Subject: Six-axis welding robot for our frame lines

We weld trailer frames in our own plants and repair our own machines. We need a floor-standing six-axis arc-welding robot with a hollow forearm and wrist, since torch cables outside the arm catch on our fixtures. We need 300 a year.

Reach is 2010 mm from the base's turning axis to the wrist centre, and payload 6 kg. The tool's centre of mass may lie 100 mm ahead of the flange and 100 mm off its axis. A 10 kg wire feeder rides near the elbow, on a bracket with four M8 screws at 52 by 60 mm. The base must turn at least 300° and the torch roll 360°. We need 120°/s on the three large axes, 600°/s at the torch roll, and return to a taught point within ±0.1 mm. The robot should weigh no more than 240 kg.

It bolts to our floor plates: four M16 at 464 mm across by 410 mm deep. Foot and connectors must stay within 600 by 700 mm. The torch cable is 44 mm thick. Its bracket has a 62 mm spigot, eight M5 screws on a 100 mm circle and a 5 mm pin on the same circle. The control cabinet runs on three-phase 380 V, may draw 2 kW on average, and ends in two size 24B plugs.

It works two shifts indoors, at 5 to 40 °C, in fume and spatter. If the control fails at full speed, the three large axes must still stop at the ends of their travel, and our fitters must get the robot running again without taking the arm apart. Positions must survive four weeks without power, and servicing.

A foundry with its own machine shop will build it. It grinds bores and shafts, but can't grind gear teeth.

## Design

The axes are A1 (base), A2 (shoulder), A3 (elbow), A4 (forearm roll), A5 (wrist bend) and A6 (torch roll). Link masses are estimates until the castings are weighed.

**1. What the stretched arm asks**

The worst static case is the arm level, with torch and feeder.
- A2: (40 × 0.44 + 46 × 0.95 + 19 × 1.45 + 9 × 1.82 + 6 × 1.99 + 10 × 0.74) kg m × 9.81 ≈ 1220 N m.
- A2, reaching 150°/s in 0.35 s: about 150 kg m² × 7.5 rad/s² ≈ 1130 N m more.
- A3 without the feeder, which helps to balance it: about 290 N m.
- A5: 6 × 9.81 × 0.264 for the tool and 9 × 9.81 × 0.07 for the wrist ≈ 22 N m.
- A1 bearing: tilt of about 3000 N m in the same hard lift.

**2. Where the 2010 mm comes from**

The shoulder stands 260 mm ahead of A1 and 650 mm up. The lower arm is 880 mm, the forearm axis lies 260 mm above A3, and the wrist centre is 830 mm along it: 260 + 880 + √(260² + 830²) = 2010 mm. The three wrist axes meet in one point.

A parallel link with the A3 drive at the shoulder would take about 23 kg off the elbow and save 23 × 0.88 × 9.81 ≈ 200 N m at A2. But a parallelogram comes close to its dead points within the elbow's 165° of travel, and A2 manages without it. So the elbow carries its own drive, and one lower arm stands beside turret and elbow.

**3. Keeping the middle free for the torch cable**

A 44 mm cable gets a 50 mm bore everywhere. The usual nested drive tubes for A5 and A6 lose: two tubes with 3 mm walls and 2 mm gaps round a 52 mm torch tube are 52 + 4 × 5 = 72 mm outside, and the A4 reducer's bore is 68. Instead the forearm is a fork. Both wrist motors lie across its arch, and a belt runs down each side, under covers. The fork is 273 mm wide over them.

**4. Drives**

Play of 1 arcmin would move the torch 0.6 mm at full reach on A1, and a cycloidal reducer may have as much as a good planetary gearbox. The large axes have cycloidal reducers because these stand shocks and bring their own main bearings, and the wrist has strain wave reducers.

| Axis | Motor | Total ratio | Rated / peak, N m | Speed | Motor speed |
|---|---|---|---|---|---|
| A1 | 1.8 kW | 120.75 | 980 / 2450 | 150°/s | 3019 of 3500 rpm |
| A2 | 2.9 kW | 125.2 | 1600 / 3600 | 150°/s | 3130 of 3500 |
| A3 | 1.8 kW | 121 | 412 / 1029 | 150°/s | 3025 of 3500 |
| A4 | 750 W | 75 | 66 / 200 | 460°/s | 5750 of 6000 |
| A5 | 400 W | 80 | 35 / 105 | 400°/s | 5333 of 6000 |
| A6 | 400 W | 50 | 19 / 55 | 700°/s | 5833 of 6000 |

- A2 stands at 76% of its rating, and its hard lift needs 2350 of 3600 N m, before its rotor's own inertia.
- A1 swings about 230 kg m² up to speed in 0.25 s at its peak, again before its rotor's own inertia. Its bearing is rated for a tilt of 3920 N m.
- A4 carries A5's 22 N m with the tool turned sideways, and about 7 N m more from the arch above its axis. A6 carries 6 × 9.81 × 0.1 ≈ 6 N m.
- A6 passes through A5's pivot by a cross shaft, a mitre pair and a spur pair, so the controller cancels the coupling.

**5. Castings that carry the arm**

The moving housings are aluminium A356. An iron lower arm would weigh about 40 kg instead of 20, even with 7 mm walls for 9. The base is ductile iron, as it doesn't move and iron is more than twice as stiff.

The lower arm is a closed box 66 mm thick and about 155 wide at the waist. A2's peak gives about 3600 N m / 127 cm³ ≈ 28 MPa there. A1's peak sideways gives about 50 MPa through a recess. A run-on into A1's pin, 780 / 0.02 × 0.185 ≈ 7200 N m, gives about three times that, near the yield of A356 even when heat-treated. So the walls and the fatigue there must still be worked out. The foot is 510 mm square. At the A1 bearing's limit at a stop, 7840 N m, with the arm over a corner of the foot, the far anchor pulls about 7840 / (2 × 0.31) ≈ 12.6 kN.

Twelve M12 screws hold the lower arm to A2 by friction: 12 × 60 kN × 0.15 × 0.065 m ≈ 7000 N m against 3600. A pilot centres each link. One dowel, relieved to two lands, only sets its angle, so it can't fight the pilot.

**6. Ends of travel that can be renewed**

- A1 has a padded 28 mm steel pin. The drive's peak puts 2450 / 0.185 ≈ 13 kN on it, or about 245 MPa at its root. A full-speed run-on bends it. Three screws and a puller thread take it out from above, as long as its bend stays within the 4 mm that the hole leaves round the padding.
- A2 and A3 have buffers on soft aluminium tubes. A pair should fold at about 35 kN over 25 mm on A2 and 15 kN over 17 mm on A3, which is to be tested. The block is then renewed with its tubes. Folding inward, A3 ends at 85°, 9° before the left cover meets the lower arm. An end at 90° would leave its tubes room for only about 100 J.

**7. Leads, sockets and stored positions**

Six leads run unbroken from the rear sockets, up a tube in A1. They twist over 1000 mm between two clamps. Two go on through a conduit to a plug block in the elbow. The wrist motors' leads lie between the torch tube and a liner that turns with it, then coil like a clock spring behind the elbow. The coil gives 430° for A4's 300°.

The motors' encoders count turns without a battery, and the cabinet's drives are of the make that reads them. A battery of 8 Ah would last 8000 hours, but it would have to be changed with the cabinet on. A fitter would then reach in behind the power socket, beside 200 V connections that can be live. An unplugged encoder would also lose its count.

**8. Making 300 a year**

- Base, turret, lower arm, elbow, forearm, wrist housing and cast covers: sand cast and milled. The reducer and motor seats of A2 and of A3 are bored in line from one side, and the fork's two seats in one clamping. The lower arm, base and covers have draft.
- Motor plates, flat covers, lifting bracket and guard: laser cut, and bent where needed. Slots in the motor plates tension the belts.
- Shafts, sleeves, pulleys and liners: turned.
- Spur gears and pinions: hobbed and case hardened. Their flanks stay as hobbed, with backlash for what hardening moves.
- Stop and buffer blocks: milled, with both dowel holes reamed in one clamping.
- Bought: motors with brakes and encoders, reducers, belts, bearings, seals, mitre gears, plugs and clamps. The motors' shaft ends and the three large reducers' flanges are made to order.

**9. Order of assembly**

1. Fit the cable tube to the base, and the A1 reducer and centre gear to the turret. Lower the turret and bolt the reducer from under the deck.
2. Fit the A1 motor and stop pin, then the A2 reducer, lower arm and A2 motor.
3. Build the elbow with its A3 reducer on a bench and bolt it to the lower arm. Add the A3 motor and the A4 drive.
4. Bolt on the forearm and fit the lead hub. Draw in the wrist motors' leads while their plugs can still pass, then push in the torch tube.
5. Slide the wrist housing into the fork and fit the A5 reducer. Add the pinion shaft, A6 reducer, flange and cross shaft.
6. Fit wrist motors and belts, draw in the other leads, close the covers, grease, and set the zeros.

For service, grease plugs serve A1 to A3 and the wrist's gears. Gauge holes find the zeros of A4 to A6 again.

**10. Check against the brief**

- Reach 2010 mm: met.
- Payload 6 kg with the feeder: met on calculated torque at every axis. The feeder's four M8 threads stand at 52 by 60 mm, as asked.
- Base turn and torch roll: met, 340° and 420°.
- Speeds: met by ratio and motor speed, 150°/s and 700°/s. The end of A2's hard lift takes 2350 × 2.6 / 0.8 ≈ 7.6 kW for a moment from a 2.9 kW motor, so that ramp is to be tested.
- Return within ±0.1 mm: to be tested. The hobbed A1 gears have 0.22 mm of backlash, which is 0.22 / 92 / 36.75 × 2010 ≈ 0.13 mm at full reach when A1 reverses. The reducers' own play comes on top, and its limit must be agreed with their maker. Points should be approached from one side.
- Mass 240 kg: missed. The links add up to about 272 kg, of which motors and reducers are 108. Can the buyer take 32 kg more? If not, the base must become aluminium. Whether that still saves 32 kg with walls thick enough for its stiffness has to be worked out.
- Floor plates and space: met for the base, with anchor holes at 464 by 410 mm and 510 by about 623 mm over all. The cabinet's plugs have 77 mm left, so their hoods must be chosen to fit.
- Torch cable and bracket: the cable fits, with 3 mm of room round it. So do the bracket's screws and pin. The recess for its spigot is 3 mm deep, so the buyer must be asked for the spigot's length. How the cable bends inside the fork at the ends of A5's travel is to be tested.
- Cabinet: the plugs fit. The mean draw of 2 kW is to be tested, as the motors' ratings add up to 8 kW.
- Stopping after a control failure: to be tested. When A3 folds inward, the links bring 80 J and the rotor 115 J or so, together 195 J, and its tubes take 15 × 17 ≈ 255 J. Between the buffers' touch and the left cover's lie 8.5° at a radius of 175 mm, or 26 mm. That's the tubes' 17 mm, with 9 mm left for the squeeze of the buffers themselves. A2's links bring 150 × 2.6² / 2 ≈ 510 J, their weight 1220 × 25 / 177 ≈ 170 J and the rotor 165 J or so, together 845 J of the 35 × 25 ≈ 875 J that its tubes take. A drive still pushing at its peak would add 510 J on A2 and 100 J on A3, which is too much. The stop circuit must cut the drives first, and its delay is still to be calculated; otherwise the tubes must grow.
- Repair without taking the arm apart: missed for A1. The buffer blocks unscrew with the arm swung clear. But a full-speed run-on with the arm stretched brings 230 × 2.6² / 2 ≈ 780 J, which bends the A1 pin by roughly 20 mm. That's more than its 4 mm of room, so it jams in its hole, and then the turret has to come off. The pin's tip moves farther still, 20 × 54 / 40 = 27 mm, and the rotor adds to that. So the hole and the pin's spigot must become oblong along its path, about 110 mm long where 36 + 2 × 27 = 90 would only just do. A round hole that wide has no room between gear chamber and wall. A flange 68 mm wide round the oblong one would meet a pad inside the turret's right wall, so the layout there has to be worked out.
- Positions for four weeks without power, and through servicing: met, as the encoders keep their counts without a battery, even unplugged. Only an axis whose motor, belt or gears have been taken off is set to zero again.
- Two shifts in fume, spatter and heat: to be tested. Gear rooms and plugs are sealed, but the base is open to the floor and needs a bottom plate if fume settles on its leads. The reducers' life over two shifts and their drag at 5 °C aren't shown, and need a sum from the welding cycle and the makers' figures.
- 300 a year: open until the shop's hours for one robot are added up.

Other trade-offs: made-to-order motors and reducers have to be kept as spares. The conduit's upper run has only 15 mm to spare at its worst pose, so its length is to be tried over the whole travel. The controller must keep the wrist off turret and floor where A2 and A3 together could bring it there.

Open points, not yet in the model that follows:
- Its release waits for the A1 pin's hole and the sums still missing above.
- The base's metal waits for the buyer's answer on weight.

design.py (build123d, millimetres) builds the pieces and their assembly, and ends with product, the parts list, where each made piece names the folder of its shop programs. Part 1 of 5:

FILE: design.py
"""Six-axis hollow-arm welding robot: 2010 reach, 6 kg payload. It faces -y; the main motors point to +x."""

import math
from collections import defaultdict, namedtuple
from contextlib import contextmanager
from dataclasses import dataclass, replace

from build123d import *


# ---------------------------------------------------------------- Axes and pose
SHOULDER_OUT, SHOULDER_UP = 260, 650
ARM_LENGTH, ELBOW_RISE, FOREARM_LENGTH, FLANGE_DROP = 880, 260, 830, 144
ARM_LEAN, FOREARM_PITCH = 27.5, 30
A1_RANGE, A2_RANGE, A3_RANGE = (-170, 170), (-90, 155), (-85, 80)
A4_RANGE, A5_RANGE, A6_RANGE = (-150, 150), (-45, 180), (-210, 210)
OVERRUN, FOLDED_OVERRUN = 2, 0.5  # degrees from the end of a range to its buffer; the folded arm has 9 before its left cover meets the lower arm, and its crush tubes need them
A2_AT, A4_AT, A5_AT = (-SHOULDER_OUT, SHOULDER_UP), (0, ELBOW_RISE), (-FOREARM_LENGTH, 0)
A3_AT = (0, ARM_LENGTH)

FLOOR = Location()
ARM = Pos(0, *A2_AT) * Rot(-ARM_LEAN, 0, 0)
ELBOW = ARM * Pos(0, *A3_AT) * Rot(ARM_LEAN - FOREARM_PITCH, 0, 0)
FORE = ELBOW * Pos(0, 0, ELBOW_RISE)
WRIST = FORE * Pos(0, *A5_AT)

# ---------------------------------------------------------------- Shop sizes
STOCK, DRAFT, LEAD_IN, CUTTER_R = 3, 1.5, 0.8, 10
IRON_WALL, ALU_WALL, ARM_WALL, COVER_WALL = 7, 7, 9, 4
SLIP, WIDE_SLIP, BOUGHT_SLIP = 0.04, 0.12, 0.03  # a pilot's clearance, off the spigot: one that centres a gear or a link, one that only guides, and the h7 of a bought unit
PRESS, FINE_PRESS, RUBBER_PRESS = 0.02, 0.01, 0.3  # interference of keys, diamond dowels and large inner rings, of small inner rings, and of seals
FLOAT = 1  # outer rings stand still: they slide in H7 bores, and have this much room along a shaft that a reducer locates
DRILL_POINT, O_RING_RECESS = 140, 1.5
DOWEL, SMALL_DOWEL, GAUGE_PIN = (8, 20), (5, 10), 4  # diameter and length of the dowels that clock the links, half in each side; the pin that finds an axis' zero
DIAMOND_LAND, DIAMOND_SLIP = 0.2, 0.06  # their free half is a diamond, so that it only clocks what a pilot centres: a land's width in diameters, and the lands' clearance
DOWEL_SPARE = 0.5  # a link's dowel hole is this much deeper than half the dowel
WASHERS = {5: (5.3, 10, 1), 8: (8.4, 16, 1.6), 10: (10.5, 20, 2), 12: (13, 24, 2.5)}  # ISO 7089
PLUG_PITCH = 1  # taper plugs DIN 906 and hose nipples are M8 x 1
# ISO 4762: pitch, clearance hole, head diameter, key, counterbore
Thread = namedtuple("Thread", "pitch clear head key bore")
METRIC = {3: Thread(0.5, 3.4, 5.5, 2.5, 6.5), 4: Thread(0.7, 4.5, 7, 3, 8), 5: Thread(0.8, 5.5, 8.5, 4, 10), 6: Thread(1, 6.6, 10, 5, 11),
          8: Thread(1.25, 9, 13, 6, 15), 10: Thread(1.5, 11, 16, 8, 18), 12: Thread(1.75, 13.5, 18, 10, 20)}

# ---------------------------------------------------------------- Modelling helpers
WAYS = {"+X": ((1, 0, 0), (0, 1, 0)), "-X": ((-1, 0, 0), (0, -1, 0)), "+Y": ((0, 1, 0), (-1, 0, 0)),
        "-Y": ((0, -1, 0), (1, 0, 0)), "+Z": ((0, 0, 1), (1, 0, 0)), "-Z": ((0, 0, -1), (1, 0, 0))}
SKETCH_WAY = {"X": "+X", "Y": "-Y", "Z": "+Z"}
Hub = namedtuple("Hub", "a b r")  # a round end of an outline, by its centre; plain triples are corners with their radius


def facing(way, level, at=(0, 0)):
    """The plane that looks along `way` at that coordinate; `at` holds the other two coordinates."""
    a, b = at
    origin = {"X": (level, a, b), "Y": (a, level, b), "Z": (a, b, level)}[way[1]]
    return Plane(origin, x_dir=WAYS[way][1], z_dir=WAYS[way][0])


def on(way, level, at=(0, 0), turn=0):
    return facing(way, level, at).location * Rot(0, 0, turn)


def laid(start, *moves):
    """Places along a cable's way, which runs along their z. A move is a length, or a bend: (radius, angle, the side of the section that it turns to).
    Negative lengths and angles go backward."""
    places = [start]
    for move in moves:
        if isinstance(move, tuple):
            r, angle, toward = move
            parts, axis = math.ceil(abs(angle) / 45), Rot(0, 0, toward) * Pos(r, 0)
            for _ in range(parts):
                places.append(places[-1] * axis * Rot(0, angle / parts, 0) * axis.inverse())
        else:
            places.append(places[-1] * Pos(0, 0, move))
    return places


def polar(r, angle, at=(0, 0)):
    return at[0] + r * math.cos(math.radians(angle)), at[1] + r * math.sin(math.radians(angle))


def ring(pcd, count, start=0, at=(0, 0), skip=()):
    return [polar(pcd / 2, start + 360 * k / count, at) for k in range(count) if k not in skip]


def grid(half_a, half_b, at=(0, 0)):
    return sorted({(at[0] + i * half_a, at[1] + j * half_b) for i in (-1, 1) for j in (-1, 1)})


def box_corners(a0, b0, a1, b1, r):
    return [(a0, b0, r), (a1, b0, r), (a1, b1, r), (a0, b1, r)]


def mirrored(half):
    """A whole outline from its right half, given from the bottom up."""
    return [*half, *[(-a, *rest) for a, *rest in reversed(half) if a]]


def headings(circles):
    return [math.atan2(d - b, c - a) + math.asin((r - s) / math.hypot(c - a, d - b))
            for (a, b, r), (c, d, s) in zip(circles, circles[1:] + circles[:1])]


def outline(corners, inset=0):
    """A face of straights and tangent arcs, anticlockwise through corners and hubs, set in by `inset`."""
    out = headings([c if isinstance(c, Hub) else (c[0], c[1], 0) for c in corners])
    circles = []
    for k, corner in enumerate(corners):
        a, b, r = corner
        if not isinstance(corner, Hub):
            turn = math.remainder(out[k] - out[k - 1], math.tau)
            r, middle = math.copysign(r, turn), out[k - 1] + turn / 2
            a, b = a - r * math.sin(middle) / math.cos(turn / 2), b + r * math.cos(middle) / math.cos(turn / 2)
        circles.append((a, b, r - inset))
    touch = lambda c, h: Vector(c[0] + c[2] * math.sin(h), c[1] - c[2] * math.cos(h))
    edges = []
    for k, circle in enumerate(circles):
        turn = (out[k] - out[k - 1]) % math.tau - math.tau * (circle[2] < 0)
        edges.append(Edge.make_three_point_arc(*(touch(circle, out[k - 1] + turn * t) for t in (0, 0.5, 1))))
        edges.append(Edge.make_line(touch(circle, out[k]), touch(circles[(k + 1) % len(circles)], out[k])))
    return Face(Wire(edges))


def spaced(corners, inset, count, start=0.0):
    """Screw places at even steps round an outline."""
    wire = outline(corners, inset).outer_wire()
    return [(round(p.X), round(p.Y)) for p in (wire.position_at((k + start) / count) for k in range(count))]


def slab(corners, axis, low, high, parting=None, edge=(0, 0), inset=0, draft=DRAFT):
    """An outline drawn along an axis from low to high, with draft away from the parting and rounded end edges."""
    lean = lambda level: 0 if parting is None else abs(level - parting) * math.tan(math.radians(draft))
    levels = [low, parting, high] if parting is not None and low < parting < high else [low, high]
    faces = [facing(SKETCH_WAY[axis], level) * outline(corners, inset + lean(level)) for level in levels]
    along = getattr(Axis, axis)
    if parting is None:
        solid = Solid.extrude(faces[0], along.direction * (high - low))
    else:
        solid = Solid.make_loft([face.outer_wire() for face in faces], ruled=True)
    for end, radius in zip((0, -1), edge):
        if radius:
            solid = solid.fillet(radius, solid.faces().sort_by(along)[end].edges())
    return solid


def post(axis, low, high, d, at=(0, 0), top=None):
    """A round boss along an axis; `top` is its diameter at `high` if it tapers."""
    plane = facing("+" + axis if high > low else "-" + axis, low, at)
    return Solid.make_cone(d / 2, top / 2, abs(high - low), plane) if top else Solid.make_cylinder(d / 2, abs(high - low), plane)


def blended(body, limb, radius):
    """The two as one solid, with a fillet where they meet."""
    joined = body.fuse(limb)
    return joined.fillet(radius, new_edges(body, limb, combined=joined))


def lathed(profile):
    """The solid of an (r, z) profile about Z."""
    return Solid.revolve(Face(Wire.make_polygon([(r, 0, z) for r, z in profile])), 360, Axis.Z)


def stepped(outside, inside=(), chamfer=0.5):
    """The (r, z) profile of a turned piece from (diameter, from, to) steps, with every outer corner chamfered."""
    points = [p for d, z0, z1 in outside for p in ((d / 2, z0), (d / 2, z1))]
    points += [p for d, z0, z1 in reversed(inside) for p in ((d / 2, z1), (d / 2, z0))] or [(0, outside[-1][2]), (0, outside[0][1])]
    profile = []
    for (r0, z0), (r, z), (r1, z1) in zip(points[-1:] + points, points, points[1:] + points[:1]):
        before, after = math.hypot(r - r0, z - z0), math.hypot(r1 - r, z1 - z)
        c = min(chamfer, 0.4 * before, 0.4 * after)
        if r and c > 0.15 and (r - r0) * (z1 - z) > (z - z0) * (r1 - r):
            profile += [(r + (r0 - r) * c / before, z + (z0 - z) * c / before), (r + (r1 - r) * c / after, z + (z1 - z) * c / after)]
        else:
            profile.append((r, z))
    return profile


def turn_up(profile, mode=Mode.ADD):
    """Revolves an (r, z) profile about Z in the part that is being built."""
    with BuildSketch(Plane.XZ, mode=Mode.PRIVATE) as half:
        Polygon(*profile, align=None)
    revolve(half.sketch, Axis.Z, mode=mode)


def plate(corners, thickness, level=0, mode=Mode.ADD):
    """Extrudes an outline along Z in the part that is being built."""
    extrude(Plane.XY.offset(level) * outline(corners), thickness, dir=(0, 0, 1), mode=mode)


@dataclass(frozen=True)
class Bore:
    """A round seat sunk from a face; without depth, a round face. cored: the opening that is there already."""
    way: str
    level: float
    d: float
    depth: float = 0
    at: tuple = (0, 0)
    cored: float = 0
    fit: bool = False
    above: float = 0

    def cutters(self):
        r, lead = self.d / 2, LEAD_IN * self.fit
        mouth = [(r, -lead), (r + lead, 0)] if lead else [(r, self.above)]
        return [on(self.way, self.level, self.at) * lathed([(0, -self.depth), (r, -self.depth), *mouth, (0, self.above)])]


def faced(way, level, d, at=(0, 0), cored=0):
    return Bore(way, level, d, 0, at, cored, above=STOCK + 1)


def sealed_seat(way, level, d, depth, at=(0, 0), cored=0):
    """A pilot bore, with the recess for an O-ring of 2 at its mouth."""
    return [Bore(way, level, d + 5.2, O_RING_RECESS, at, cored), Bore(way, level - O_RING_RECESS * int(way[0] + "1"), d, depth - O_RING_RECESS, at, cored, True)]


@dataclass(frozen=True)
class Groove:
    """A groove in a face, for an O-ring of 2 with this bore."""
    way: str
    level: float
    bore: float
    at: tuple = (0, 0)
    width: float = 3

    def cutters(self):
        inner = self.bore / 2 - 0.1
        return [on(self.way, self.level, self.at) * lathed([(inner, -O_RING_RECESS), (inner + self.width, -O_RING_RECESS), (inner + self.width, 0), (inner, 0)])]


@dataclass(frozen=True)
class Flat:
    """A milled face: all that stands above it inside the box (a0, b0, a1, b1) is taken off."""
    way: str
    level: float
    box: tuple
    above: float = STOCK + 1
    r: float = CUTTER_R

    def cutters(self):
        ends = sorted((self.level, self.level + self.above * int(self.way[0] + "1")))
        return [slab(box_corners(*self.box, self.r), self.way[1], *ends)]


@dataclass(frozen=True)
class Holes:
    """Drilled holes; depth is that of the full diameter, or of the thread. head: a counterbore (diameter, depth)."""
    way: str
    level: float
    spots: list
    d: float
    depth: float
    tap: bool = False
    ream: bool = False
    head: tuple = None
    above: float = 0
    spare: float = 1  # how far the drill goes past a reamer
    fine: float = 0  # a thread's pitch, if it isn't the coarse one

    @property
    def pitch(self):
        return self.fine or METRIC[self.d].pitch

    @property
    def drill(self):
        return round((self.d - self.pitch) * 20 + 0.01) / 20 if self.tap else round(self.d - 0.2 * self.ream, 2)

    @property
    def tip(self):
        """Depth of the drill's point."""
        shoulder = self.depth + (2 * self.pitch if self.tap else self.spare * self.ream)
        return shoulder + self.drill / 2 / math.tan(math.radians(DRILL_POINT / 2))

    def cutters(self):
        r, core = self.d / 2, self.drill / 2
        profile = [(0, -self.tip), (core, core / math.tan(math.radians(DRILL_POINT / 2)) - self.tip)]
        profile += [(core, -self.depth)] * (self.spare > 0) + [(r, -self.depth)] if r > core else []
        profile += [(r, -self.head[1]), (self.head[0] / 2, -self.head[1]), (self.head[0] / 2, self.above)] if self.head else [(r, self.above)]
        hole = lathed([*profile, (0, self.above)])
        return [on(self.way, self.level, at) * hole for at in self.spots]


def tapped(way, level, spots, size, reach, above=0, fine=0):
    """Threads for screws that reach so far in."""
    return Holes(way, level, spots, size, reach + 2 * METRIC[size].pitch, tap=True, above=above, fine=fine)


def cleared(way, level, spots, size, thickness, sunk=0, above=0):
    """Clearance holes, counterbored `sunk` deep."""
    return Holes(way, level, spots, METRIC[size].clear, thickness + 0.5, head=(METRIC[size].bore, sunk) if sunk else None, above=above)


def reamed(way, level, spots, d, depth, above=0):
    """H7 holes, for dowels and gauge pins."""
    return Holes(way, level, spots, d, depth, ream=True, above=above)


def jig_reamed(*hole, **more):
    """In a jig the reamer goes as deep as the drill."""
    return replace(reamed(*hole, **more), spare=0)


def machine(features):
    """Cuts faces and seats, and then holes, in the part that is being built."""
    for drilled in (False, True):
        cutters = [cutter for feature in features if isinstance(feature, Holes) == drilled for cutter in feature.cutters()]
        if cutters:
            add(cutters, mode=Mode.SUBTRACT, clean=False)


def threads_of(*features):
    """The tapped holes of a bought unit."""
    return [{"male": False, "d": h.d, "pitch": METRIC[h.d].pitch, "from": list(p.origin), "to": list(p.origin - p.z_dir * h.depth)}
            for h in features if isinstance(h, Holes) and h.tap for p in (facing(h.way, h.level, at) for at in h.spots)]


Gear = namedtuple("Gear", "module teeth backlash")


def tooth_flank(gear, steps=4):
    """(radius, half angle) along an involute flank of 20 degrees, from root to tip."""
    pitch_r, involute = gear.module * gear.teeth / 2, lambda a: math.tan(a) - a
    base_r, root_r, tip_r = pitch_r * math.cos(math.radians(20)), pitch_r - 1.25 * gear.module, pitch_r + gear.module
    half = (math.pi * gear.module / 2 - gear.backlash) / (2 * pitch_r) + involute(math.radians(20))
    radii = [root_r + (tip_r - root_r) * k / steps for k in range(steps + 1)]
    return [(r, math.degrees(half - involute(math.acos(min(base_r / r, 1))))) for r in radii]


def gear_face(gear):
    """A spur gear's outline, with a tooth on +X."""
    flank, step, edges = tooth_flank(gear), 360 / gear.teeth, []
    for k in range(gear.teeth):
        rise = [polar(r, k * step - a) for r, a in flank]
        fall = [polar(r, k * step + a) for r, a in reversed(flank)]
        edges += [Edge.make_spline([Vector(p) for p in rise]), Edge.make_three_point_arc(rise[-1], polar(flank[-1][0], k * step), fall[0]),
                  Edge.make_spline([Vector(p) for p in fall]), Edge.make_line(fall[-1], polar(flank[0][0], (k + 1) * step - flank[0][1]))]
    return Face(Wire(edges))


def cut_teeth(gear, low, high):
    """Takes the tooth gaps out of the blank that is being built."""
    gaps = Face(Wire.make_circle(gear.module * (gear.teeth / 2 + 2)), [gear_face(gear).outer_wire()])
    extrude(Plane.XY.offset(low) * gaps, high - low, dir=(0, 0, 1), mode=Mode.SUBTRACT)


def tip_d(gear):
    return gear.module * (gear.teeth + 2)


# DIN 6885 keys by shaft diameter: width, height, depth in the shaft
KEYS = {14: (5, 5, 3), 19: (6, 6, 3.5), 22: (6, 6, 3.5), 28: (8, 7, 4)}


def key_top(d):
    """From the axis to the floor of the hub's keyway."""
    return d / 2 - KEYS[d][2] + KEYS[d][1] + 0.3


def cut_keyway(d, low, high):
    add(Solid.make_box(key_top(d), KEYS[d][0], high - low, Plane((0, -KEYS[d][0] / 2, low))), mode=Mode.SUBTRACT)


def cut_key_seat(d, middle, length):
    width, height, depth = KEYS[d]
    with BuildSketch(facing("+X", d / 2 - depth, (0, middle)), mode=Mode.PRIVATE) as seat:
        SlotOverall(length, width - PRESS, rotation=90)
    extrude(seat.sketch, height, mode=Mode.SUBTRACT)


# ================================================================ Bought units
# Servo motors, each with brake and an absolute encoder that counts turns without a battery. The flange face is z = 0 and the shaft points to +z. Insides
Motor = namedtuple("Motor", "name flange flange_t pilot pilot_h pcd bolt stack length shaft shoulder reach key end_screw kg plugs")
# Their shaft ends are shorter than those of stock motors: they are ordered so, as robot makers do
MOTORS = {
    "A1": Motor("AC servo motor 130 flange 1.8 kW, 11.5 Nm at 1500 rpm, top 3500 rpm, shaft seal, 24 V brake, absolute encoder, plugs", 130, 12, 110, 5, 145, 8, 130, 225, 22, 6, 45, 32, 6, 10.0, (180, 180)),
    "A2": Motor("AC servo motor 180 flange 2.9 kW, 18.6 Nm at 1500 rpm, top 3500 rpm, shaft seal, 24 V brake, absolute encoder, plugs", 180, 18, 114.3, 4, 200, 12, 165, 265, 28, 7, 52, 36, 8, 18.0, (180, 170)),
    "A3": Motor("AC servo motor 180 flange 1.8 kW, 11.5 Nm at 1500 rpm, top 3500 rpm, shaft seal, 24 V brake, absolute encoder, plugs", 180, 18, 114.3, 4, 200, 12, 125, 225, 28, 7, 52, 36, 8, 13.5, (195, 150)),
    "A4": Motor("AC servo motor 80 flange 750 W, 2.39 Nm at 3000 rpm, top 6000 rpm, 24 V brake, absolute encoder, plugs", 80, 8, 70, 3, 90, 5, 92, 152, 19, 17, 33, 14, 5, 3.1, ()),
    "Wrist": Motor("AC servo motor 60 flange 400 W, 1.27 Nm at 3000 rpm, top 6000 rpm, 24 V brake, absolute encoder, plugs", 60, 7, 50, 3, 70, 4, 82, 139, 14, 4, 16.5, 10, 5, 1.7, ())}
MOTOR_SHARES = {"stator": 0.58, "rotor": 0.2, "brake": 0.16, "encoder": 0.05, "power plug": 0.006, "encoder plug": 0.004}
AIR_GAP = 0.5


def is_main(m):
    return m.flange > 100


def motor_lengths(m):
    """Where the stator and the brake end, behind the flange."""
    return -m.stack, -m.stack - 0.52 * (m.length - m.stack)


def motor_bolts(m):
    return ring(m.pcd, 4, 45)


def key_middle(m):
    return (m.shoulder + m.reach) / 2


def rotor_thread(m):
    return tapped("+Z", m.reach, [(0, 0)], m.end_screw, 2.2 * m.end_screw)


def motor_sockets(m):
    """Foot, diameter and length of each plug: power with brake, and encoder; a small motor has one plug for all three."""
    stator_end, brake_end = motor_lengths(m)
    if is_main(m):
        return [(Rot(0, 0, m.plugs[0]) * on("+X", 0.43 * m.flange + 3, (0, stator_end - 20)), 32, 36),
                (Rot(0, 0, m.plugs[1]) * on("+X", 0.36 * m.flange, (0, (brake_end - m.length) / 2)), 26, 30)]
    return [(on("-Y", -m.flange / 2, (0, -40)), 26, 20)] if m.flange > 60 else [(on("-Z", -m.length), 16, 10)]


def make_stator(m):
    half, end, bore = m.flange / 2, -m.stack, 0.46 * m.flange
    with BuildPart() as stator:
        plate(box_corners(-half, -half, half, half, m.flange / 9), m.flange_t, -m.flange_t)
        turn_up(stepped([(m.pilot - BOUGHT_SLIP, -1, m.pilot_h)]))
        if is_main(m):
            square_end = end + 62
            turn_up(stepped([(0.93 * m.flange, end, -1)], chamfer=3))
            with BuildSketch(Plane.XY.offset(square_end)):
                Rectangle(0.97 * m.flange, 0.5 * m.flange)
                Rectangle(0.5 * m.flange, 0.97 * m.flange)
                with PolarLocations(0.485 * m.flange, 4):
                    with GridLocations(0, 0.12 * m.flange, 1, 4):
                        Rectangle(8, 0.05 * m.flange, mode=Mode.SUBTRACT)
            extrude(amount=-square_end - 1)
            with BuildSketch(Plane.XY.offset(end + 4)):  # tie bolt ribs
                with PolarLocations(0.45 * m.flange, 4, 22):
                    Circle(0.06 * m.flange)
                with PolarLocations(0.45 * m.flange, 4, -22):
                    Circle(0.06 * m.flange)
            extrude(amount=m.stack - 5)
        else:
            plate(box_corners(-half, -half, half, half, 4), m.stack - m.flange_t, end)
            add([post("Z", end, -m.flange_t, 2.6 * m.bolt, at) for at in motor_bolts(m)], mode=Mode.SUBTRACT)
        turn_up([(0, end), (bore / 2 + AIR_GAP, end), (bore / 2 + AIR_GAP, -m.flange_t), (m.shaft / 2 + 3.03, -m.flange_t),
                 (m.shaft / 2 + 3.03, m.pilot_h), (0, m.pilot_h)], Mode.SUBTRACT)
        add([post("Z", -m.flange_t, 0, METRIC[m.bolt].clear, at) for at in motor_bolts(m)], mode=Mode.SUBTRACT)
    return stator.part


def make_rotor(m):
    stator_end, brake_end = motor_lengths(m)
    with BuildPart() as rotor:
        turn_up(stepped([(0.3 * m.flange, brake_end - 9, brake_end - 5), (m.shaft, brake_end - 5, stator_end - 14),  # code disc, tail
                         (0.55 * m.flange, stator_end - 14, stator_end - 9), (m.shaft, stator_end - 9, stator_end + 3),  # brake disc
                         (0.46 * m.flange, stator_end + 3, -m.flange_t - AIR_GAP), (m.shaft + 6, -m.flange_t - AIR_GAP, m.shoulder),
                         (m.shaft - 0.02, m.shoulder, m.reach)]))
        cut_key_seat(m.shaft, key_middle(m), m.key)
        machine([rotor_thread(m)])
    return rotor.part


def make_brake(m):
    stator_end, brake_end = motor_lengths(m)
    half = m.flange / 2
    with BuildPart() as brake:
        if is_main(m):
            turn_up([(0, brake_end), (0.36 * m.flange, brake_end), (0.43 * m.flange, brake_end + 10), (0.43 * m.flange, stator_end), (0, stator_end)])
            with BuildSketch(Plane.XY.offset(stator_end - 32)):  # cooling fins
                with PolarLocations(0.43 * m.flange, 24, 7.5):
                    Rectangle(0.09 * m.flange, 4)
                with PolarLocations(0.43 * m.flange, 1, m.plugs[0]):
                    Rectangle(30, 42, mode=Mode.SUBTRACT)
            extrude(amount=32)
            with Locations(motor_sockets(m)[0][0]):
                Box(34, 34, 12, align=(Align.CENTER, Align.CENTER, Align.MAX))
        else:
            plate(box_corners(-half + 1, -half + 1, half - 1, half - 1, 4), stator_end - brake_end, brake_end)
            add([post("Z", brake_end, stator_end, 2.6 * m.bolt, at) for at in motor_bolts(m)], mode=Mode.SUBTRACT)
        add([post("Z", brake_end, stator_end, m.shaft + 0.06), post("Z", stator_end - 14.3, stator_end - 8.7, 0.55 * m.flange + 2)], mode=Mode.SUBTRACT)
    return brake.part


def make_encoder(m):
    brake_end, half = motor_lengths(m)[1], m.flange / 2 - 3
    with BuildPart() as encoder:
        if is_main(m):
            cap = [(0.36 * m.flange, -22, 6), (0.36 * m.flange, 22, 6), Hub(0, 0, 0.31 * m.flange)]
            add(Rot(0, 0, m.plugs[1]) * slab(cap, "Z", -m.length, brake_end, edge=(4, 0)))
        else:
            add(slab(box_corners(-half, -half, half, half, 6), "Z", -m.length, brake_end, edge=(2, 0)))
            add([post("Z", -m.length, brake_end, 2.6 * m.bolt, at) for at in motor_bolts(m)], mode=Mode.SUBTRACT)
        add(post("Z", brake_end - 14, brake_end, 0.3 * m.flange + 6), mode=Mode.SUBTRACT)
    return encoder.part


def make_round_plug(d, length):
    """A keyed round plug with its coupling nut, on its socket."""
    with BuildPart() as plug:
        turn_up(stepped([(0.8 * d, 0, 0.25 * length), (d, 0.25 * length, 0.65 * length), (0.7 * d, 0.65 * length, length)]))
    return plug.part


def make_plug(m, which):
    return make_round_plug(*motor_sockets(m)[which][1:])


# Cycloidal reducers of A2 and A3: the case's seat is z = 0, and the output looks to +z. Insides
# They and A1's have the outer diameter, ratio, rating and mass of the usual frame sizes, and are ordered with the flanges that the parts list names
Cycloid = namedtuple("Cycloid", "name ratio flange flange_t pcd bolt spigot back nose carrier out_pcd out_bolt crank_pcd crank_d o_ring kg")
CYCLOIDS = {"A2": Cycloid("cycloidal reducer size 160, 125.21:1, 1600 Nm, with main bearings and input gear", 125.21, 238, 18, 222, 10, 202, 62, 202, 170, 130, 12, 60, 36, 108, 22.1),
            "A3": Cycloid("cycloidal reducer size 40, 121:1, 412 Nm, with main bearings and input gear", 121, 190, 16, 172, 8, 145, 34, 152, 120, 88, 10, 40, 20, 66, 9.3)}
CYCLOID_SPIGOT, CYCLOID_NOSE, CYCLOID_OUT, CYCLOID_SEAL = 22, 28, 42, (20, 9)
JOINT_SEAT, JOINT_MOTOR = -62, 18  # x of the reducer seat and of the motor seat, at shoulder and elbow alike
INPUT_END, CASE_BOLTS, CARRIER_BOLTS, MOTOR_O_RING, MOTOR_WALL = 30, 16, 12, 125, 14


def carrier_threads(c):
    return tapped("+Z", CYCLOID_OUT, ring(c.out_pcd, CARRIER_BOLTS, 90), c.out_bolt, 20)


def carrier_dowel(c, at=(0, 0)):
    return [polar(c.out_pcd / 2 - 17, 90, at)]


def cranks(c, at=(0, 0)):
    """Grease passes the reducer along its three cranks; the first is the lowest."""
    return ring(c.crank_pcd, 3, -90, at)


def cut_face_groove(bore, low):
    """The groove for an O-ring of 2 in a face."""
    turn_up(stepped([(bore + 5.2, low, low + O_RING_RECESS)], [(bore - 0.2, low, low + O_RING_RECESS)], 0), Mode.SUBTRACT)


def make_cycloid_case(c):
    seal_z = CYCLOID_NOSE - CYCLOID_SEAL[1]
    with BuildPart() as case:
        turn_up(stepped([(c.carrier + 6, -c.back, -CYCLOID_SPIGOT), (c.spigot - BOUGHT_SLIP, -CYCLOID_SPIGOT, 0), (c.flange, 0, c.flange_t), (c.nose, c.flange_t, CYCLOID_NOSE)],
                        [(46, -c.back, -c.back + 6), (c.carrier + 0.06, -c.back + 6, seal_z), (c.carrier + CYCLOID_SEAL[0], seal_z, CYCLOID_NOSE)]))
        add([post("Z", -c.back, -c.back + 6, 24, at) for at in ring(c.carrier - 46, 4, -90)], mode=Mode.SUBTRACT)  # open to the motor's side, for the grease
        machine([cleared("+Z", c.flange_t, ring(c.pcd, CASE_BOLTS), c.bolt, c.flange_t)])
    return case.part


def make_cycloid_carrier(c):
    with BuildPart() as carrier:
        turn_up(stepped([(c.carrier - SLIP, -c.back + 6.1, CYCLOID_OUT)], [(c.carrier - 20, -c.back + 6.1, -c.back + 10), (46, -c.back + 10, -20), (27, -20, CYCLOID_OUT)]))
        add([post("Z", -c.back, CYCLOID_OUT, c.crank_d, at) for at in cranks(c)], mode=Mode.SUBTRACT)
        cut_face_groove(c.o_ring, CYCLOID_OUT - O_RING_RECESS)
        machine([carrier_threads(c), reamed("+Z", CYCLOID_OUT, carrier_dowel(c), DOWEL[0], DOWEL[1] / 2)])
    return carrier.part


def make_input_gear(m):
    """The reducer's input gear, bored and keyed for the motor; its teeth lie inside the unit."""
    mouth, floor = JOINT_SEAT - JOINT_MOTOR + m.shoulder, JOINT_SEAT - JOINT_MOTOR + m.reach + 1
    with BuildPart() as gear:
        turn_up(stepped([(44, mouth, -21), (26, -21, INPUT_END)], [(m.shaft, mouth, floor), (9, floor, INPUT_END)]))
        cut_keyway(m.shaft, mouth, floor)
    return gear.part


# Hollow cycloidal reducer of A1: the carrier's foot is z = 0. Inside
A1_NAME, A1_RATIO = "hollow cycloidal reducer size 120, 36.75:1, 1176 Nm, with main bearings for a tilt of 3920 Nm (7840 at a stop)", 36.75
A1_FLANGE, A1_SEAT, A1_TOP, A1_SPIGOT, A1_CARRIER, A1_FOOT_RECESS, A1_FOOT_O_RING = 46, 70, 76, 200, 170, 112, 118
A1_MOTOR_WAY, A1_CASE_PCD, A1_FOOT_PCD = -45, 233, 142
A1_CASE_BOLTS, A1_CASE_DOWEL = ring(A1_CASE_PCD, 16, A1_MOTOR_WAY, skip=(0, 8)), ring(A1_CASE_PCD, 1, A1_MOTOR_WAY + 180)  # the pinion lies over one place, and the dowel takes one
A1_FOOT_BOLTS, A1_FOOT_DOWEL, A1_GEAR_BOLTS = ring(A1_FOOT_PCD, 9, 90), ring(A1_FOOT_PCD, 1, 270), ring(98, 6)
A1_FOOT_THREADS, A1_INPUT_THREADS = tapped("-Z", 0, A1_FOOT_BOLTS, 12, 17), tapped("+Z", A1_TOP, A1_GEAR_BOLTS, 5, 9)


def make_a1_case():
    with BuildPart() as case:
        turn_up(stepped([(212, 8, A1_FLANGE), (250, A1_FLANGE, A1_SEAT), (A1_SPIGOT - BOUGHT_SLIP, A1_SEAT, A1_TOP)],
                        [(A1_CARRIER + 20, 8, 17), (A1_CARRIER + 0.06, 17, A1_TOP - 1.9), (113, A1_TOP - 1.9, A1_TOP)]))
        machine([cleared("+Z", A1_SEAT, A1_CASE_BOLTS, 10, A1_SEAT - A1_FLANGE), reamed("+Z", A1_SEAT, A1_CASE_DOWEL, DOWEL[0], DOWEL[1] / 2)])
    return case.part


def make_a1_carrier():
    with BuildPart() as carrier:
        turn_up(stepped([(A1_CARRIER - SLIP, 0, 74)], [(A1_FOOT_RECESS, 0, 14), (72, 14, 30), (110.06, 30, 74)]))
        cut_face_groove(A1_FOOT_O_RING, 0)
        machine([A1_FOOT_THREADS, reamed("-Z", 0, A1_FOOT_DOWEL, DOWEL[0], DOWEL[1] / 2)])
    return carrier.part


def make_a1_input():
    with BuildPart() as sleeve:
        turn_up(stepped([(110, 30.1, A1_TOP)], [(72, 30.1, A1_TOP - 4), (84, A1_TOP - 4, A1_TOP)]))
        machine([A1_INPUT_THREADS])
    return sleeve.part


# Strain wave reducers: the case's seat is z = 0, and the output looks to +z. Insides
A4_NAME, A4_RATIO = "hollow strain wave reducer size 45, 50:1, with crossed roller bearing", 50
A4_FLANGE, A4_FLANGE_T, A4_SPIGOT, A4_OUTPUT, A4_OUT, A4_IN, A4_BORE = 186, 12, 156, 144, 23, -46, 68
A4_CASE_BOLTS, A4_SHAFT_BOLTS = ring(172, 12), ring(101, 6)
A4_OUT_BOLTS, A4_DOWEL = ring(124, 12, skip=(1, 5, 6)), ring(124, 1, 180)  # the arch and the left beam stand over three places
A4_OUT_THREADS, A4_IN_THREADS = tapped("+Z", A4_OUT, A4_OUT_BOLTS, 8, 13), tapped("-Z", A4_IN, A4_SHAFT_BOLTS, 4, 8)
A5_NAME, A5_RATIO = "strain wave reducer size 25, 80:1, with crossed roller bearing and input shaft", 80
A5_FLANGE, A5_FLANGE_T, A5_SPIGOT, A5_OUTPUT, A5_OUT = 110, 8, 88, 72, 28
A5_CASE_BOLTS, A5_OUT_BOLTS, A5_DOWEL = ring(100, 8, 22.5), ring(38, 6), [(0, 30)]
A5_OUT_THREADS = tapped("+Z", A5_OUT, A5_OUT_BOLTS, 6, 10)
A6_NAME, A6_RATIO = "hollow strain wave reducer size 32, 30:1, with crossed roller bearing", 30
A6_FLANGE, A6_OUTPUT, A6_OUT, A6_IN, A6_BORE, A6_RECESS = 132, 90, 9, -43, 55, 5
A6_CASE_BOLTS, A6_OUT_BOLTS, A6_DOWEL, A6_GEAR_BOLTS = ring(120, 8, 22.5), ring(76, 6), ring(76, 1, 90), ring(66, 6)
A6_CASE_THREADS, A6_OUT_THREADS = tapped("+Z", 0, A6_CASE_BOLTS, 5, 7), tapped("+Z", A6_OUT, A6_OUT_BOLTS, 5, 8)
A6_IN_THREADS = tapped("-Z", A6_IN, A6_GEAR_BOLTS, 3, 6)


def turned_unit(outside, inside=(), features=()):
    with BuildPart() as unit:
        turn_up(stepped(outside, inside))
        machine(features)
    return unit.part


def make_a4_case():
    return turned_unit([(A4_SPIGOT - BOUGHT_SLIP, -40, 0), (A4_FLANGE, 0, A4_FLANGE_T), (158, A4_FLANGE_T, 18)],
                       [(112.06, -40, -12), (A4_OUTPUT + 0.06, -12, 18)], [cleared("+Z", A4_FLANGE_T, A4_CASE_BOLTS, 6, A4_FLANGE_T)])


def make_a4_output():
    return turned_unit([(A4_OUTPUT - SLIP, -11.9, A4_OUT)], [(A4_BORE, -11.9, A4_OUT)], [A4_OUT_THREADS, reamed("+Z", A4_OUT, A4_DOWEL, DOWEL[0], DOWEL[1] / 2)])


def make_a4_input():
    return turned_unit([(112, A4_IN, -12.1)], [(80, A4_IN, A4_IN + 4), (A4_BORE, A4_IN + 4, -12.1)], [A4_IN_THREADS])


def make_a5_case():
    return turned_unit([(A5_FLANGE, -A5_FLANGE_T, 0), (A5_SPIGOT - SLIP, 0, 22)], [(20.06, -A5_FLANGE_T, -4), (61, -4, 8), (A5_OUTPUT + 0.06, 8, 22)],
                       [cleared("-Z", -A5_FLANGE_T, A5_CASE_BOLTS, 4, A5_FLANGE_T)])


def make_a5_output():
    return turned_unit([(A5_OUTPUT - SLIP, 8.1, A5_OUT)], features=[A5_OUT_THREADS, reamed("+Z", A5_OUT, A5_DOWEL, SMALL_DOWEL[0], SMALL_DOWEL[1] / 2)])


def make_a5_input():
    """Wave generator and shaft; it is drawn as a wrist motor's shaft is, so that the same key and screw fit."""
    m = MOTORS["Wrist"]
    with BuildPart() as shaft:
        turn_up(stepped([(60, -15.8, -4.1), (20, -4.1, m.shoulder), (m.shaft - 0.02, m.shoulder, m.reach)]))
        cut_key_seat(m.shaft, key_middle(m), m.key)
        machine([rotor_thread(m)])
    return shaft.part


def make_a6_case():
    return turned_unit([(118, -37, -12), (A6_FLANGE - BOUGHT_SLIP, -12, 0)], [(74.06, -37, -20), (A6_OUTPUT + 0.06, -20, 0)], [A6_CASE_THREADS])


def make_a6_output():
    return turned_unit([(A6_OUTPUT - SLIP, -19.9, A6_OUT)], [(A6_BORE, -19.9, A6_OUT - A6_RECESS), (64, A6_OUT - A6_RECESS, A6_OUT)],
                       [A6_OUT_THREADS, reamed("+Z", A6_OUT, A6_DOWEL, SMALL_DOWEL[0], SMALL_DOWEL[1] / 2)])


def make_a6_input():
    return turned_unit([(74, A6_IN, -20.1)], [(60, A6_IN, A6_IN + 3.5), (A6_BORE, A6_IN + 3.5, -20.1)], [A6_IN_THREADS])


# ---------------------------------------------------------------- Standard parts
BEARINGS = {"6200": (10, 30, 9), "6902": (15, 28, 7), "6814": (70, 90, 10), "6816": (80, 100, 10), "6817": (85, 110, 13)}
# The large, fast ones have seals that don't rub. A4's has the wider clearance C3, since its aluminium shaft grows into it when warm
BEARING_KINDS = {"6816": "2RZ", "6817": "2RZ/C3"}


def make_bearing_ring(number, outer):
    bore, outside, width = BEARINGS[number]
    play = 0.04 * outer
    track, balls = (bore + share * (outside - bore) + play for share in (0.32, 0.75))
    low, high = width / 4 - play, 3 * width / 4 + play
    raceway = [(track, 0, low), (balls, low, high), (track, high, width)]
    return turned_unit([(outside, 0, width)], raceway) if outer else turned_unit(raceway, [(bore, 0, width)])


def make_oil_seal(shaft, outside, width):
    """DIN 3760: a rubber-cased ring with its lip on the shaft."""
    lip, rim = (shaft - RUBBER_PRESS) / 2, (outside + RUBBER_PRESS) / 2
    with BuildPart() as seal:
        turn_up([(rim, 0), (rim, width), (lip + 1, width), (lip, width / 3), (lip + 1.5, width / 4), (lip + 2.5, width - 2), (rim - 2, width - 2), (rim - 2, 0)])
    return seal.part


def make_o_ring(bore, cord):
    with BuildPart() as o_ring:
        Torus((bore + cord) / 2, cord / 2)
    return o_ring.part


def make_screw(size, length):
    t = METRIC[size]
    with BuildPart() as screw:
        turn_up([(0, -length), (size / 2 - 0.5, -length), (size / 2, 0.5 - length), (size / 2, 0), (t.head / 2, 0),
                 (t.head / 2, 0.9 * size), (t.head / 2 - 0.09 * size, size), (0, size)])
        with BuildSketch(Plane.XY.offset(size)):
            RegularPolygon(t.key / 2, 6, major_radius=False)
        extrude(amount=-0.55 * size, mode=Mode.SUBTRACT)
    return screw.part


def make_set_screw(size, length):
    with BuildPart() as screw:
        turn_up(stepped([(size, -length, 0)]))
        with BuildSketch():
            RegularPolygon(size / 4, 6, major_radius=False)
        extrude(amount=-size / 2, mode=Mode.SUBTRACT)
    return screw.part


def make_key(m):
    """It lies in a motor's shaft, in the motor's own coordinates."""
    width, height, depth = KEYS[m.shaft]
    with BuildPart() as key:
        with BuildSketch(facing("+X", m.shaft / 2 - depth, (0, key_middle(m)))):
            SlotOverall(m.key, width, rotation=90)
        extrude(amount=height)
    return key.part


def make_washer(bore, outside, thickness):
    return turned_unit([(outside, 0, thickness)], [(bore, 0, thickness)])


def make_cap(d, thickness):
    """A rubber-cased cup, open toward +z; a thin one is solid."""
    r = d / 2 + RUBBER_PRESS
    with BuildPart() as cap:
        turn_up([(0, 0), (r - 0.6, 0), (r, 0.6), (r, thickness), *([(r - 2, thickness), (r - 2, 2), (0, 2)] if thickness > 4 else [(0, thickness)])])
    return cap.part


def make_pin(d, length):
    return turned_unit([(d, 0, length)])


def make_dowel(d, length):
    with BuildPart() as dowel:
        turn_up(stepped([(d, 0, length)], chamfer=d / 10))
    return dowel.part


def make_diamond_dowel(d, length):
    """The lower half is round and is pressed in; the upper one keeps two lands, on +y and -y, and is free along x."""
    r, land = (d - DIAMOND_SLIP) / 2, DIAMOND_LAND * d / 2
    waist = 0.75 * r
    apex = math.sqrt(r ** 2 - land ** 2) * waist / (waist - land)
    with BuildPart() as dowel:
        turn_up(stepped([(d + PRESS, 0, length / 2), (2 * r, length / 2, length)], chamfer=d / 10))
        with BuildSketch(Plane.XY.offset(length / 2)):
            Circle(d)
            Polygon((0, -apex), (waist, 0), (0, apex), (-waist, 0), align=None, mode=Mode.SUBTRACT)
        extrude(amount=length / 2, mode=Mode.SUBTRACT)
    return dowel.part


# HTD 5M belts and pulleys
BELT_PITCH, PITCH_LINE, BELT_BACK, GROOVE_D, GROOVE_DEPTH = 5, 0.57, 1.7, 3.2, 2.2
Pulley = namedtuple("Pulley", "teeth hub hub_length width bore recess")  # the hub's end is z = 0
WRIST_PULLEY, A4_MOTOR_PULLEY = Pulley(24, 24, 4.5, 14.5, 14, 6), Pulley(44, 30, 3.5, 14.5, 19, 1.5)
A4_PULLEY_TEETH, PULLEY_COLLAR = 66, 0.8  # the collar bears on an inner ring and clears the outer one


def pulley_d(teeth):
    return teeth * BELT_PITCH / math.pi - 2 * PITCH_LINE


def belt_span(length, teeth, other):
    """The centre distance that a stock belt gives."""
    free, step = length - BELT_PITCH * (teeth + other) / 2, BELT_PITCH * (teeth - other) / math.pi
    return (free + math.sqrt(free ** 2 - 2 * step ** 2)) / 4


def groove_r(teeth):
    """From the axis to the centre of a groove's round bottom."""
    return pulley_d(teeth) / 2 - GROOVE_DEPTH + GROOVE_D / 2


def cut_grooves(teeth, low, high):
    with BuildSketch(Plane.XY.offset(low), mode=Mode.PRIVATE) as grooves:
        with PolarLocations(groove_r(teeth) + 1.5, teeth):
            SlotCenterToCenter(3, GROOVE_D)
    extrude(grooves.sketch, high - low, mode=Mode.SUBTRACT)


def pulley_profile(p):
    top = p.hub_length + p.width
    return stepped([(p.bore + 4, 0, PULLEY_COLLAR), (p.hub, PULLEY_COLLAR, p.hub_length), (pulley_d(p.teeth), p.hub_length, top)], [(p.bore, 0, top - p.recess), (p.bore + 8, top - p.recess, top)], 0.4)


def make_pulley(p, flanged=False):
    top = p.hub_length + p.width
    with BuildPart() as pulley:
        turn_up(pulley_profile(p))
        cut_grooves(p.teeth, p.hub_length, top)
        cut_keyway(p.bore, 0, top - p.recess)
        for level in (p.hub_length, top - 1.2) if flanged else ():
            turn_up(stepped([(pulley_d(p.teeth) + 5, level, level + 1.2)], [(p.bore + 12, level, level + 1.2)], 0))
    return pulley.part


def make_belt(span, teeth, other, width):
    """The back of a belt round a pulley at the origin and one on +X; its teeth are left off"""
    wheels = [Hub(0, 0, pulley_d(teeth) / 2), Hub(span, 0, pulley_d(other) / 2)]
    with BuildPart() as belt:
        with BuildSketch():
            add(outline(wheels, -BELT_BACK))
            add(outline(wheels), mode=Mode.SUBTRACT)
        extrude(amount=width / 2, both=True)
    return belt.part


MITRE, MITRE_BACK, MITRE_BORE, MITRE_HUB, MITRE_PIN, MITRE_FACE = Gear(1.25, 20, 0.12), 22, 8, 16, 18.5, 0.7


def make_mitre_gear():
    """The apex of the pitch cone is the origin, and the hub lies toward +z."""
    pitch_r = MITRE.module * MITRE.teeth / 2
    virtual, root2 = Gear(MITRE.module, MITRE.teeth * math.sqrt(2), MITRE.backlash), math.sqrt(2)
    flank = [(r / root2, 2 * pitch_r - r / root2, a * root2) for r, a in tooth_flank(virtual, 3)]  # on the back cone
    (root_r, root_z, _), (tip_r, tip_z, _) = flank[0], flank[-1]
    with BuildPart() as gear:
        turn_up([(MITRE_BORE / 2, root_z * MITRE_FACE), (root_r * MITRE_FACE, root_z * MITRE_FACE), (tip_r * MITRE_FACE, tip_z * MITRE_FACE), (tip_r, tip_z),
                 (root_r - 1, root_z + 1), (MITRE_HUB / 2, root_z + 1), (MITRE_HUB / 2, MITRE_BACK), (MITRE_BORE / 2, MITRE_BACK)])
        step = 360 / MITRE.teeth
        flank.append((tip_r + 0.4, tip_z - 0.4, flank[-1][2] * 0.6))
        gap = [Vector(*polar(r, a), z) for r, z, a in flank] + [Vector(*polar(r, step - a), z) for r, z, a in reversed(flank)]
        across = Vector(*polar(1, step / 2), 1).normalized()
        sections = [Wire.make_polygon([p * (s * pitch_r * root2 / p.dot(across)) for p in gap]) for s in (MITRE_FACE - 0.1, 1.1)]
        cutter = Solid.make_loft(sections, ruled=True)
        add([Rot(0, 0, step * k) * cutter for k in range(MITRE.teeth)], mode=Mode.SUBTRACT)
        add(post("X", -MITRE_HUB, MITRE_HUB, 2.5, (0, MITRE_PIN)), mode=Mode.SUBTRACT)
    return gear.part


BUFFER_D, BUFFER_T, BUFFER_STUD = 25, 15, 10


def make_buffer():
    return turned_unit([(6, -BUFFER_STUD, 0), (BUFFER_D, 0, BUFFER_T)])


def make_grease_plug():
    with BuildPart() as plug:
        turn_up(stepped([(8, -8, 0), (12, 0, 3)]))
        with BuildSketch(Plane.XY.offset(3)):
            RegularPolygon(2, 6, major_radius=False)
        extrude(amount=-4, mode=Mode.SUBTRACT)
    return plug.part


NIPPLE_LENGTH = 16


def make_hose_nipple():
    with BuildPart() as nipple:
        turn_up(stepped([(8, -8, NIPPLE_LENGTH)], [(5, -8, NIPPLE_LENGTH)]))
        with BuildSketch():
            RegularPolygon(5.5, 6, major_radius=False)
            Circle(2.5, mode=Mode.SUBTRACT)
        extrude(amount=6)
    return nipple.part


# Its gland is on -x; its head, on +x, can be turned to look ahead or up
SWITCH_SIZE, SWITCH_SCREWS, SWITCH_FOOT, SWITCH_GLAND, SWITCH_GAP = (40, 26, 26), grid(8, 0), 14, 8, 5


def make_switch():
    length, width, height = SWITCH_SIZE
    with BuildPart() as switch:
        add(slab(box_corners(-length / 2, -width / 2, length / 2, width / 2, 4), "Z", 0, height, edge=(0, 2)))
        add(post("X", -length / 2 + 1, -length / 2 - SWITCH_GLAND, 9, (0, height / 2)))
        machine([cleared("+Z", height, SWITCH_SCREWS, 4, height, sunk=height - SWITCH_FOOT)])
    return switch.part


# Han 24B bulkhead socket: cut-out 112 x 35, screws on 130 x 32. Both inserts are drawn with twenty pins
SOCKET_CUT, SOCKET_SCREWS, SOCKET_DEPTH = (112, 35), (65, 16), 22


def make_socket():
    x, y = SOCKET_CUT[0] / 2 - 1, SOCKET_CUT[1] / 2 - 0.5
    with BuildPart() as socket:
        plate(box_corners(-x - 15, -y - 5, x + 15, y + 5, 4), 5)
        plate(box_corners(-x - 4, -y - 4, x + 4, y + 4, 5), 24, 5)
        plate(box_corners(-x, -y, x, y, 3), SOCKET_DEPTH, -SOCKET_DEPTH)
        plate(box_corners(-x, -y, x, y, 3), 12, 17, Mode.SUBTRACT)
        with BuildSketch(Plane.XY.offset(17)):
            with GridLocations(10, 12, 10, 2):
                Circle(1.3)
        extrude(amount=9)
        add([post("Y", -25, 25, 6, (side * 43, 12)) for side in (-1, 1)])  # pegs for the hood's levers
        machine([cleared("+Z", 5, grid(*SOCKET_SCREWS), 4, 5)])
    return socket.part

# The harness maker's plug block in the elbow. Its eight sockets look to -x, in two rows, with a finger's room round each plug
BLOCK_PLAN, BLOCK_HEIGHT, BLOCK_FOOT, BLOCK_SCREWS = (16, -62, 44, 88), 88, 4, grid(52, 0)
BLOCK_PLUGS = {"Harness plug": (30, 40), "Wrist lead plug": (18, 30)}
BLOCK_COLUMNS = [("Harness plug", -46), ("Harness plug", -5), ("Harness plug", 36), ("Wrist lead plug", 74)]
BLOCK_ROWS = {26: ("A3 power", "A3 encoder", "A4", "A6"), 70: ("A3 and A5 supply", "A4 and A6 supply", "arm signal", "A5")}
BLOCK_SOCKETS = {lead: (plug, (along, height)) for height, leads in BLOCK_ROWS.items() for lead, (plug, along) in zip(leads, BLOCK_COLUMNS)}
BRANCH_D = 11  # the arm's power lead ends in two branches, each with a plug of nine poles


def make_plug_block():
    reach = BLOCK_SCREWS[1][0] + 7
    with BuildPart() as block:
        plate(box_corners(-reach, -12, reach, 12, 4), BLOCK_FOOT)
        add(slab(box_corners(*BLOCK_PLAN, 3), "Z", BLOCK_FOOT, BLOCK_HEIGHT, edge=(0, 2)))
        machine([cleared("+Z", BLOCK_FOOT, BLOCK_SCREWS, 4, BLOCK_FOOT)])
    return block.part


# DIN 3015 clamp, group 5, whose rubber liner grips the six leads of the trunk. Each lead is (diameter, place in the bundle: up and sideways)
CLAMP_SIZE, CLAMP_SCREWS, TRUNK_D = (71, 30, 58), grid(26, 0), 40
TRUNK = {"arm power": (16, (8, 9)), "A2 power": (14, (11, -6.5)), "A1 power": (12, (0, -14)),
         "arm signal": (14, (-7.5, 10.5)), "A2 encoder": (7, (-12, -3)), "A1 encoder": (7, (-11, -11))}


def make_trunk_clamp():
    length, width, height = CLAMP_SIZE
    with BuildPart() as clamp:
        plate(box_corners(-length / 2, -width / 2, length / 2, width / 2, 8), height)
        add(post("Y", -width, width, TRUNK_D, (0, height / 2)), mode=Mode.SUBTRACT)
        machine([cleared("+Z", height, CLAMP_SCREWS, 6, height)])
    return clamp.part


CONDUIT_D, CONDUIT_RISE, HOLDER_LENGTH, HOLDER_FOOT, HOLDER_SCREWS = 46, 34, 50, 8, grid(31, 16)


def make_conduit_holder():
    r = CONDUIT_D / 2 + 3
    with BuildPart() as holder:
        plate(box_corners(-36, -HOLDER_LENGTH / 2, 36, HOLDER_LENGTH / 2, 4), HOLDER_FOOT)
        add(slab([(-r, 1, 0.5), (r, 1, 0.5), Hub(0, CONDUIT_RISE, r)], "Y", -HOLDER_LENGTH / 2, HOLDER_LENGTH / 2))
        add(post("Y", -HOLDER_LENGTH, HOLDER_LENGTH, CONDUIT_D, (0, CONDUIT_RISE)), mode=Mode.SUBTRACT)
        machine([cleared("+Z", HOLDER_FOOT, HOLDER_SCREWS, 4, HOLDER_FOOT)])
    return holder.part


# The wrist motors' four leads lie side by side, and bend no tighter than this
WRIST_LEAD_D, LEAD_PITCH, LEAD_BEND = 5, 5.25, 18
LEAD_BENDS = [LEAD_BEND + k * LEAD_PITCH for k in range(4)]
# Split entry frame: it closes round leads that already have their plugs. Each lead is (place, diameter)
ENTRY_SIZE, ENTRY_SCREWS = (60, 104, 17), grid(23, 45)
ENTRY_LEADS = {"A3 power": ((0, -29), 14), "A3 encoder": ((0, -8), 18), "A4": ((0, 15), 18)} | {f"wrist {k}": ((9 * k - 13.5, 30), WRIST_LEAD_D) for k in range(4)}


def make_entry_frame():
    width, height, thickness = ENTRY_SIZE
    with BuildPart() as frame:
        with BuildSketch():
            RectangleRounded(width, height, 5)
            for at, d in ENTRY_LEADS.values():
                with Locations(at):
                    Circle(d / 2, mode=Mode.SUBTRACT)
        extrude(amount=thickness)
        machine([cleared("+Z", thickness, ENTRY_SCREWS, 4, thickness)])
    return frame.part


LEAD_CLAMP_SIZE, LEAD_CLAMP_SCREWS, LEAD_CLAMP_FIRST = (14, 36, 30), grid(0, 13), 4


def make_lead_clamp():
    """Two halves that grip the four leads, one above the other."""
    length, width, height = LEAD_CLAMP_SIZE
    with BuildPart() as clamp:
        plate(box_corners(-length / 2, -width / 2, length / 2, width / 2, 2), height)
        add([post("X", -length, length, WRIST_LEAD_D, (0, LEAD_CLAMP_FIRST + k * LEAD_PITCH)) for k in range(4)], mode=Mode.SUBTRACT)
        machine([cleared("+Z", height, LEAD_CLAMP_SCREWS, 4, height)])
    return clamp.part


def make_grommet(bore, wall):
    """It sits in a wall from z = 0 down."""
    hole = bore + 4
    return turned_unit([(hole + 1.6, -wall - 1.5, -wall), (hole, -wall, 0), (hole + 6, 0, 3)], [(bore, -wall - 1.5, 3)])


# ================================================================ Zero plate: its notch shows where A1, A2 or A6 stands at zero
ZERO_HALF, ZERO_T, ZERO_NOTCH, ZERO_SCREWS = (26, 6), 1.5, 3, grid(21, 0)


def zero_threads(way, level, at, turn=0):
    return tapped(way, level, [polar(x, turn, at) for x, _ in ZERO_SCREWS], 3, 6 - ZERO_T, above=1)


def make_zero_plate():
    with BuildPart() as mark:
        with BuildSketch():
            RectangleRounded(2 * ZERO_HALF[0], 2 * ZERO_HALF[1], 2)
            with Locations((0, -ZERO_HALF[1])):
                Rectangle(ZERO_NOTCH, ZERO_NOTCH, rotation=45, mode=Mode.SUBTRACT)
            with Locations(*ZERO_SCREWS):
                Circle(METRIC[3].clear / 2, mode=Mode.SUBTRACT)
        extrude(amount=ZERO_T)
    return mark.part


# ================================================================ Base (floor coordinates)
FOOT, FOOT_T, FOOT_Y, FOOT_SKIN = 510, 33, -24, 8
DRUM_R, DRUM_STEP, NECK_R, DRUM_TOP = 227, 215, 220, 254
DECK, DUCT_TOP, DUCT_FACE, BOX_AT = 190, 250, 238, (0, 126)
FOOT_PLAN = box_corners(-FOOT / 2, FOOT_Y - FOOT / 2, FOOT / 2, FOOT_Y + FOOT / 2, 12)
DUCT_PLAN = mirrored([(180, 100, 10), (180, 166, 10), (247, 204, 10), (247, DUCT_FACE + 5.8, 8)])
DUCT_ROOM = mirrored([(168, 100, 10), (168, 172, 10), (225, 204, 4), (225, 226, 4)])
DUCT_WINDOW = box_corners(-190, 52, 190, 200, 20)
ANCHORS = [(side * 232, y) for side in (-1, 1) for y in (-256, 154)]
FOOT_DOWELS = grid(234, 0, (0, -202))
TUBE_BOLTS, TUBE_D, TUBE_BORE, TUBE_TOP = ring(92, 4, 45), 68, 62, 324
# A1's stop is a padded steel pin, dropped through the turret's floor, which meets a lug on the deck 1 degree past the range. It bears the drive's peak;
# a run-on at full speed bends it. Three screws and a puller take it out from above, to be checked or renewed
POST_R, POST_D, POST_OUT, SLEEVE_D, SLEEVE_H, STOP_LUG = 185, 28, 60, 36, 32, (11, 228)
POST_SPIGOT, POST_SUNK, POST_FLANGE, POST_BOLTS = 44, 56, (68, 6), ring(58, 3, 180)
DECK_UNDER, SCREW_SEAT = DECK - 30, 2
# The deck stands on a skirt round the hub, twelve ribs and a rim
DECK_TOP, DECK_T, RIB_T, RIBS, SKIRT, SKIRT_UNDER, RIM_UNDER = DECK - 4, 10, 8, 12, (86, 95), 124, 166
# The trunk leaves the cable tube in a loop under the deck, and is clamped to a hanger that faces the duct's window
LOOP_LEVEL, LOOP_DROP, LOOP_R, LOOP_WAY, HANGER_T = 92, 80, 70, 210, 14
LOOP_END = polar(LOOP_R, 90, polar(LOOP_R, LOOP_WAY - 90, polar(LOOP_DROP, LOOP_WAY)))
HANGER_X, HANGER_FACE = LOOP_END[0] + CLAMP_SIZE[1] / 2, LOOP_END[1] - CLAMP_SIZE[2] / 2
GREASE_DRAIN, GREASE_OUTLET, OUTLET_WALL = (-46, 0), (215, 100), (-245, -225)  # old grease leaves A1 below the reducer, by a hose to the duct's left side
BASE_RIB_WAY = 34
BOX_BOLTS = grid(232, 91)
A1_DOG_WAY, A1_DOG_R, A1_SWITCH_SEAT, A1_SWITCH_HOLE, LEAD_D = 45, 290, 286, (201, 220), 3
A1_SWITCH_R = A1_DOG_R + SWITCH_GAP + SWITCH_SIZE[0] / 2
A1_SWITCH_SCREWS = [polar(A1_SWITCH_R + x, A1_DOG_WAY) for x, _ in SWITCH_SCREWS]
BASE_EARTH_AT = (150, 211)  # inside the connector box
shifted = lambda spots, at: [(a + at[0], b + at[1]) for a, b in spots]
BASE_UNDER = [Flat("-Z", 0, (-FOOT / 2 - 3, FOOT_Y - FOOT / 2 - 4, FOOT / 2 + 3, DUCT_FACE + 14))]
BASE_SCREW_SEATS = Holes("-Z", DECK_UNDER, A1_FOOT_BOLTS, METRIC[12].clear, DECK + STOCK - DECK_UNDER + 0.5, head=(METRIC[12].bore, SCREW_SEAT))
BASE_TOP = [faced("+Z", DECK, 192, cored=58), *sealed_seat("+Z", DECK, TUBE_D + 4, DECK - DECK_UNDER, cored=58), tapped("+Z", DECK, TUBE_BOLTS, 5, 11),
            reamed("+Z", DECK, A1_FOOT_DOWEL, DOWEL[0], DOWEL[1] / 2 + DOWEL_SPARE)]
BASE_DRILLED = [Holes("+Z", FOOT_T, ANCHORS, 18, FOOT_T + 0.5), tapped("+Z", A1_SWITCH_SEAT, A1_SWITCH_SCREWS, 4, 8),
                Holes("+Z", DUCT_TOP, [A1_SWITCH_HOLE], LEAD_D + 4, 9), tapped("+Y", DUCT_FACE, [BASE_EARTH_AT], 5, 7),
                tapped("+Y", HANGER_FACE, [(HANGER_X, LOOP_LEVEL + z) for z, _ in CLAMP_SCREWS], 6, HANGER_T), tapped("-Z", DECK_UNDER, [GREASE_DRAIN], 8, 8, fine=PLUG_PITCH),
                Holes("-Z", DECK_UNDER, [GREASE_DRAIN], 6, DECK - DECK_UNDER + 0.5), tapped("-X", OUTLET_WALL[0], [GREASE_OUTLET], 8, OUTLET_WALL[1] - OUTLET_WALL[0], above=2, fine=PLUG_PITCH)]
BASE_REAR = [Flat("+Y", DUCT_FACE, (-262, -16, 262, DUCT_TOP + 14), above=7), tapped("+Y", DUCT_FACE, shifted(BOX_BOLTS, BOX_AT), 6, 13)]
BASE_DRAINS = Holes("+Z", DECK_TOP, ring(370, RIBS, 180 / RIBS), 8, DECK_T + 0.5)  # they also take the screws that hold it on the mill
BASE_DOWELS = Holes("+Z", FOOT_T, FOOT_DOWELS, 12, FOOT_T + 0.5, ream=True)
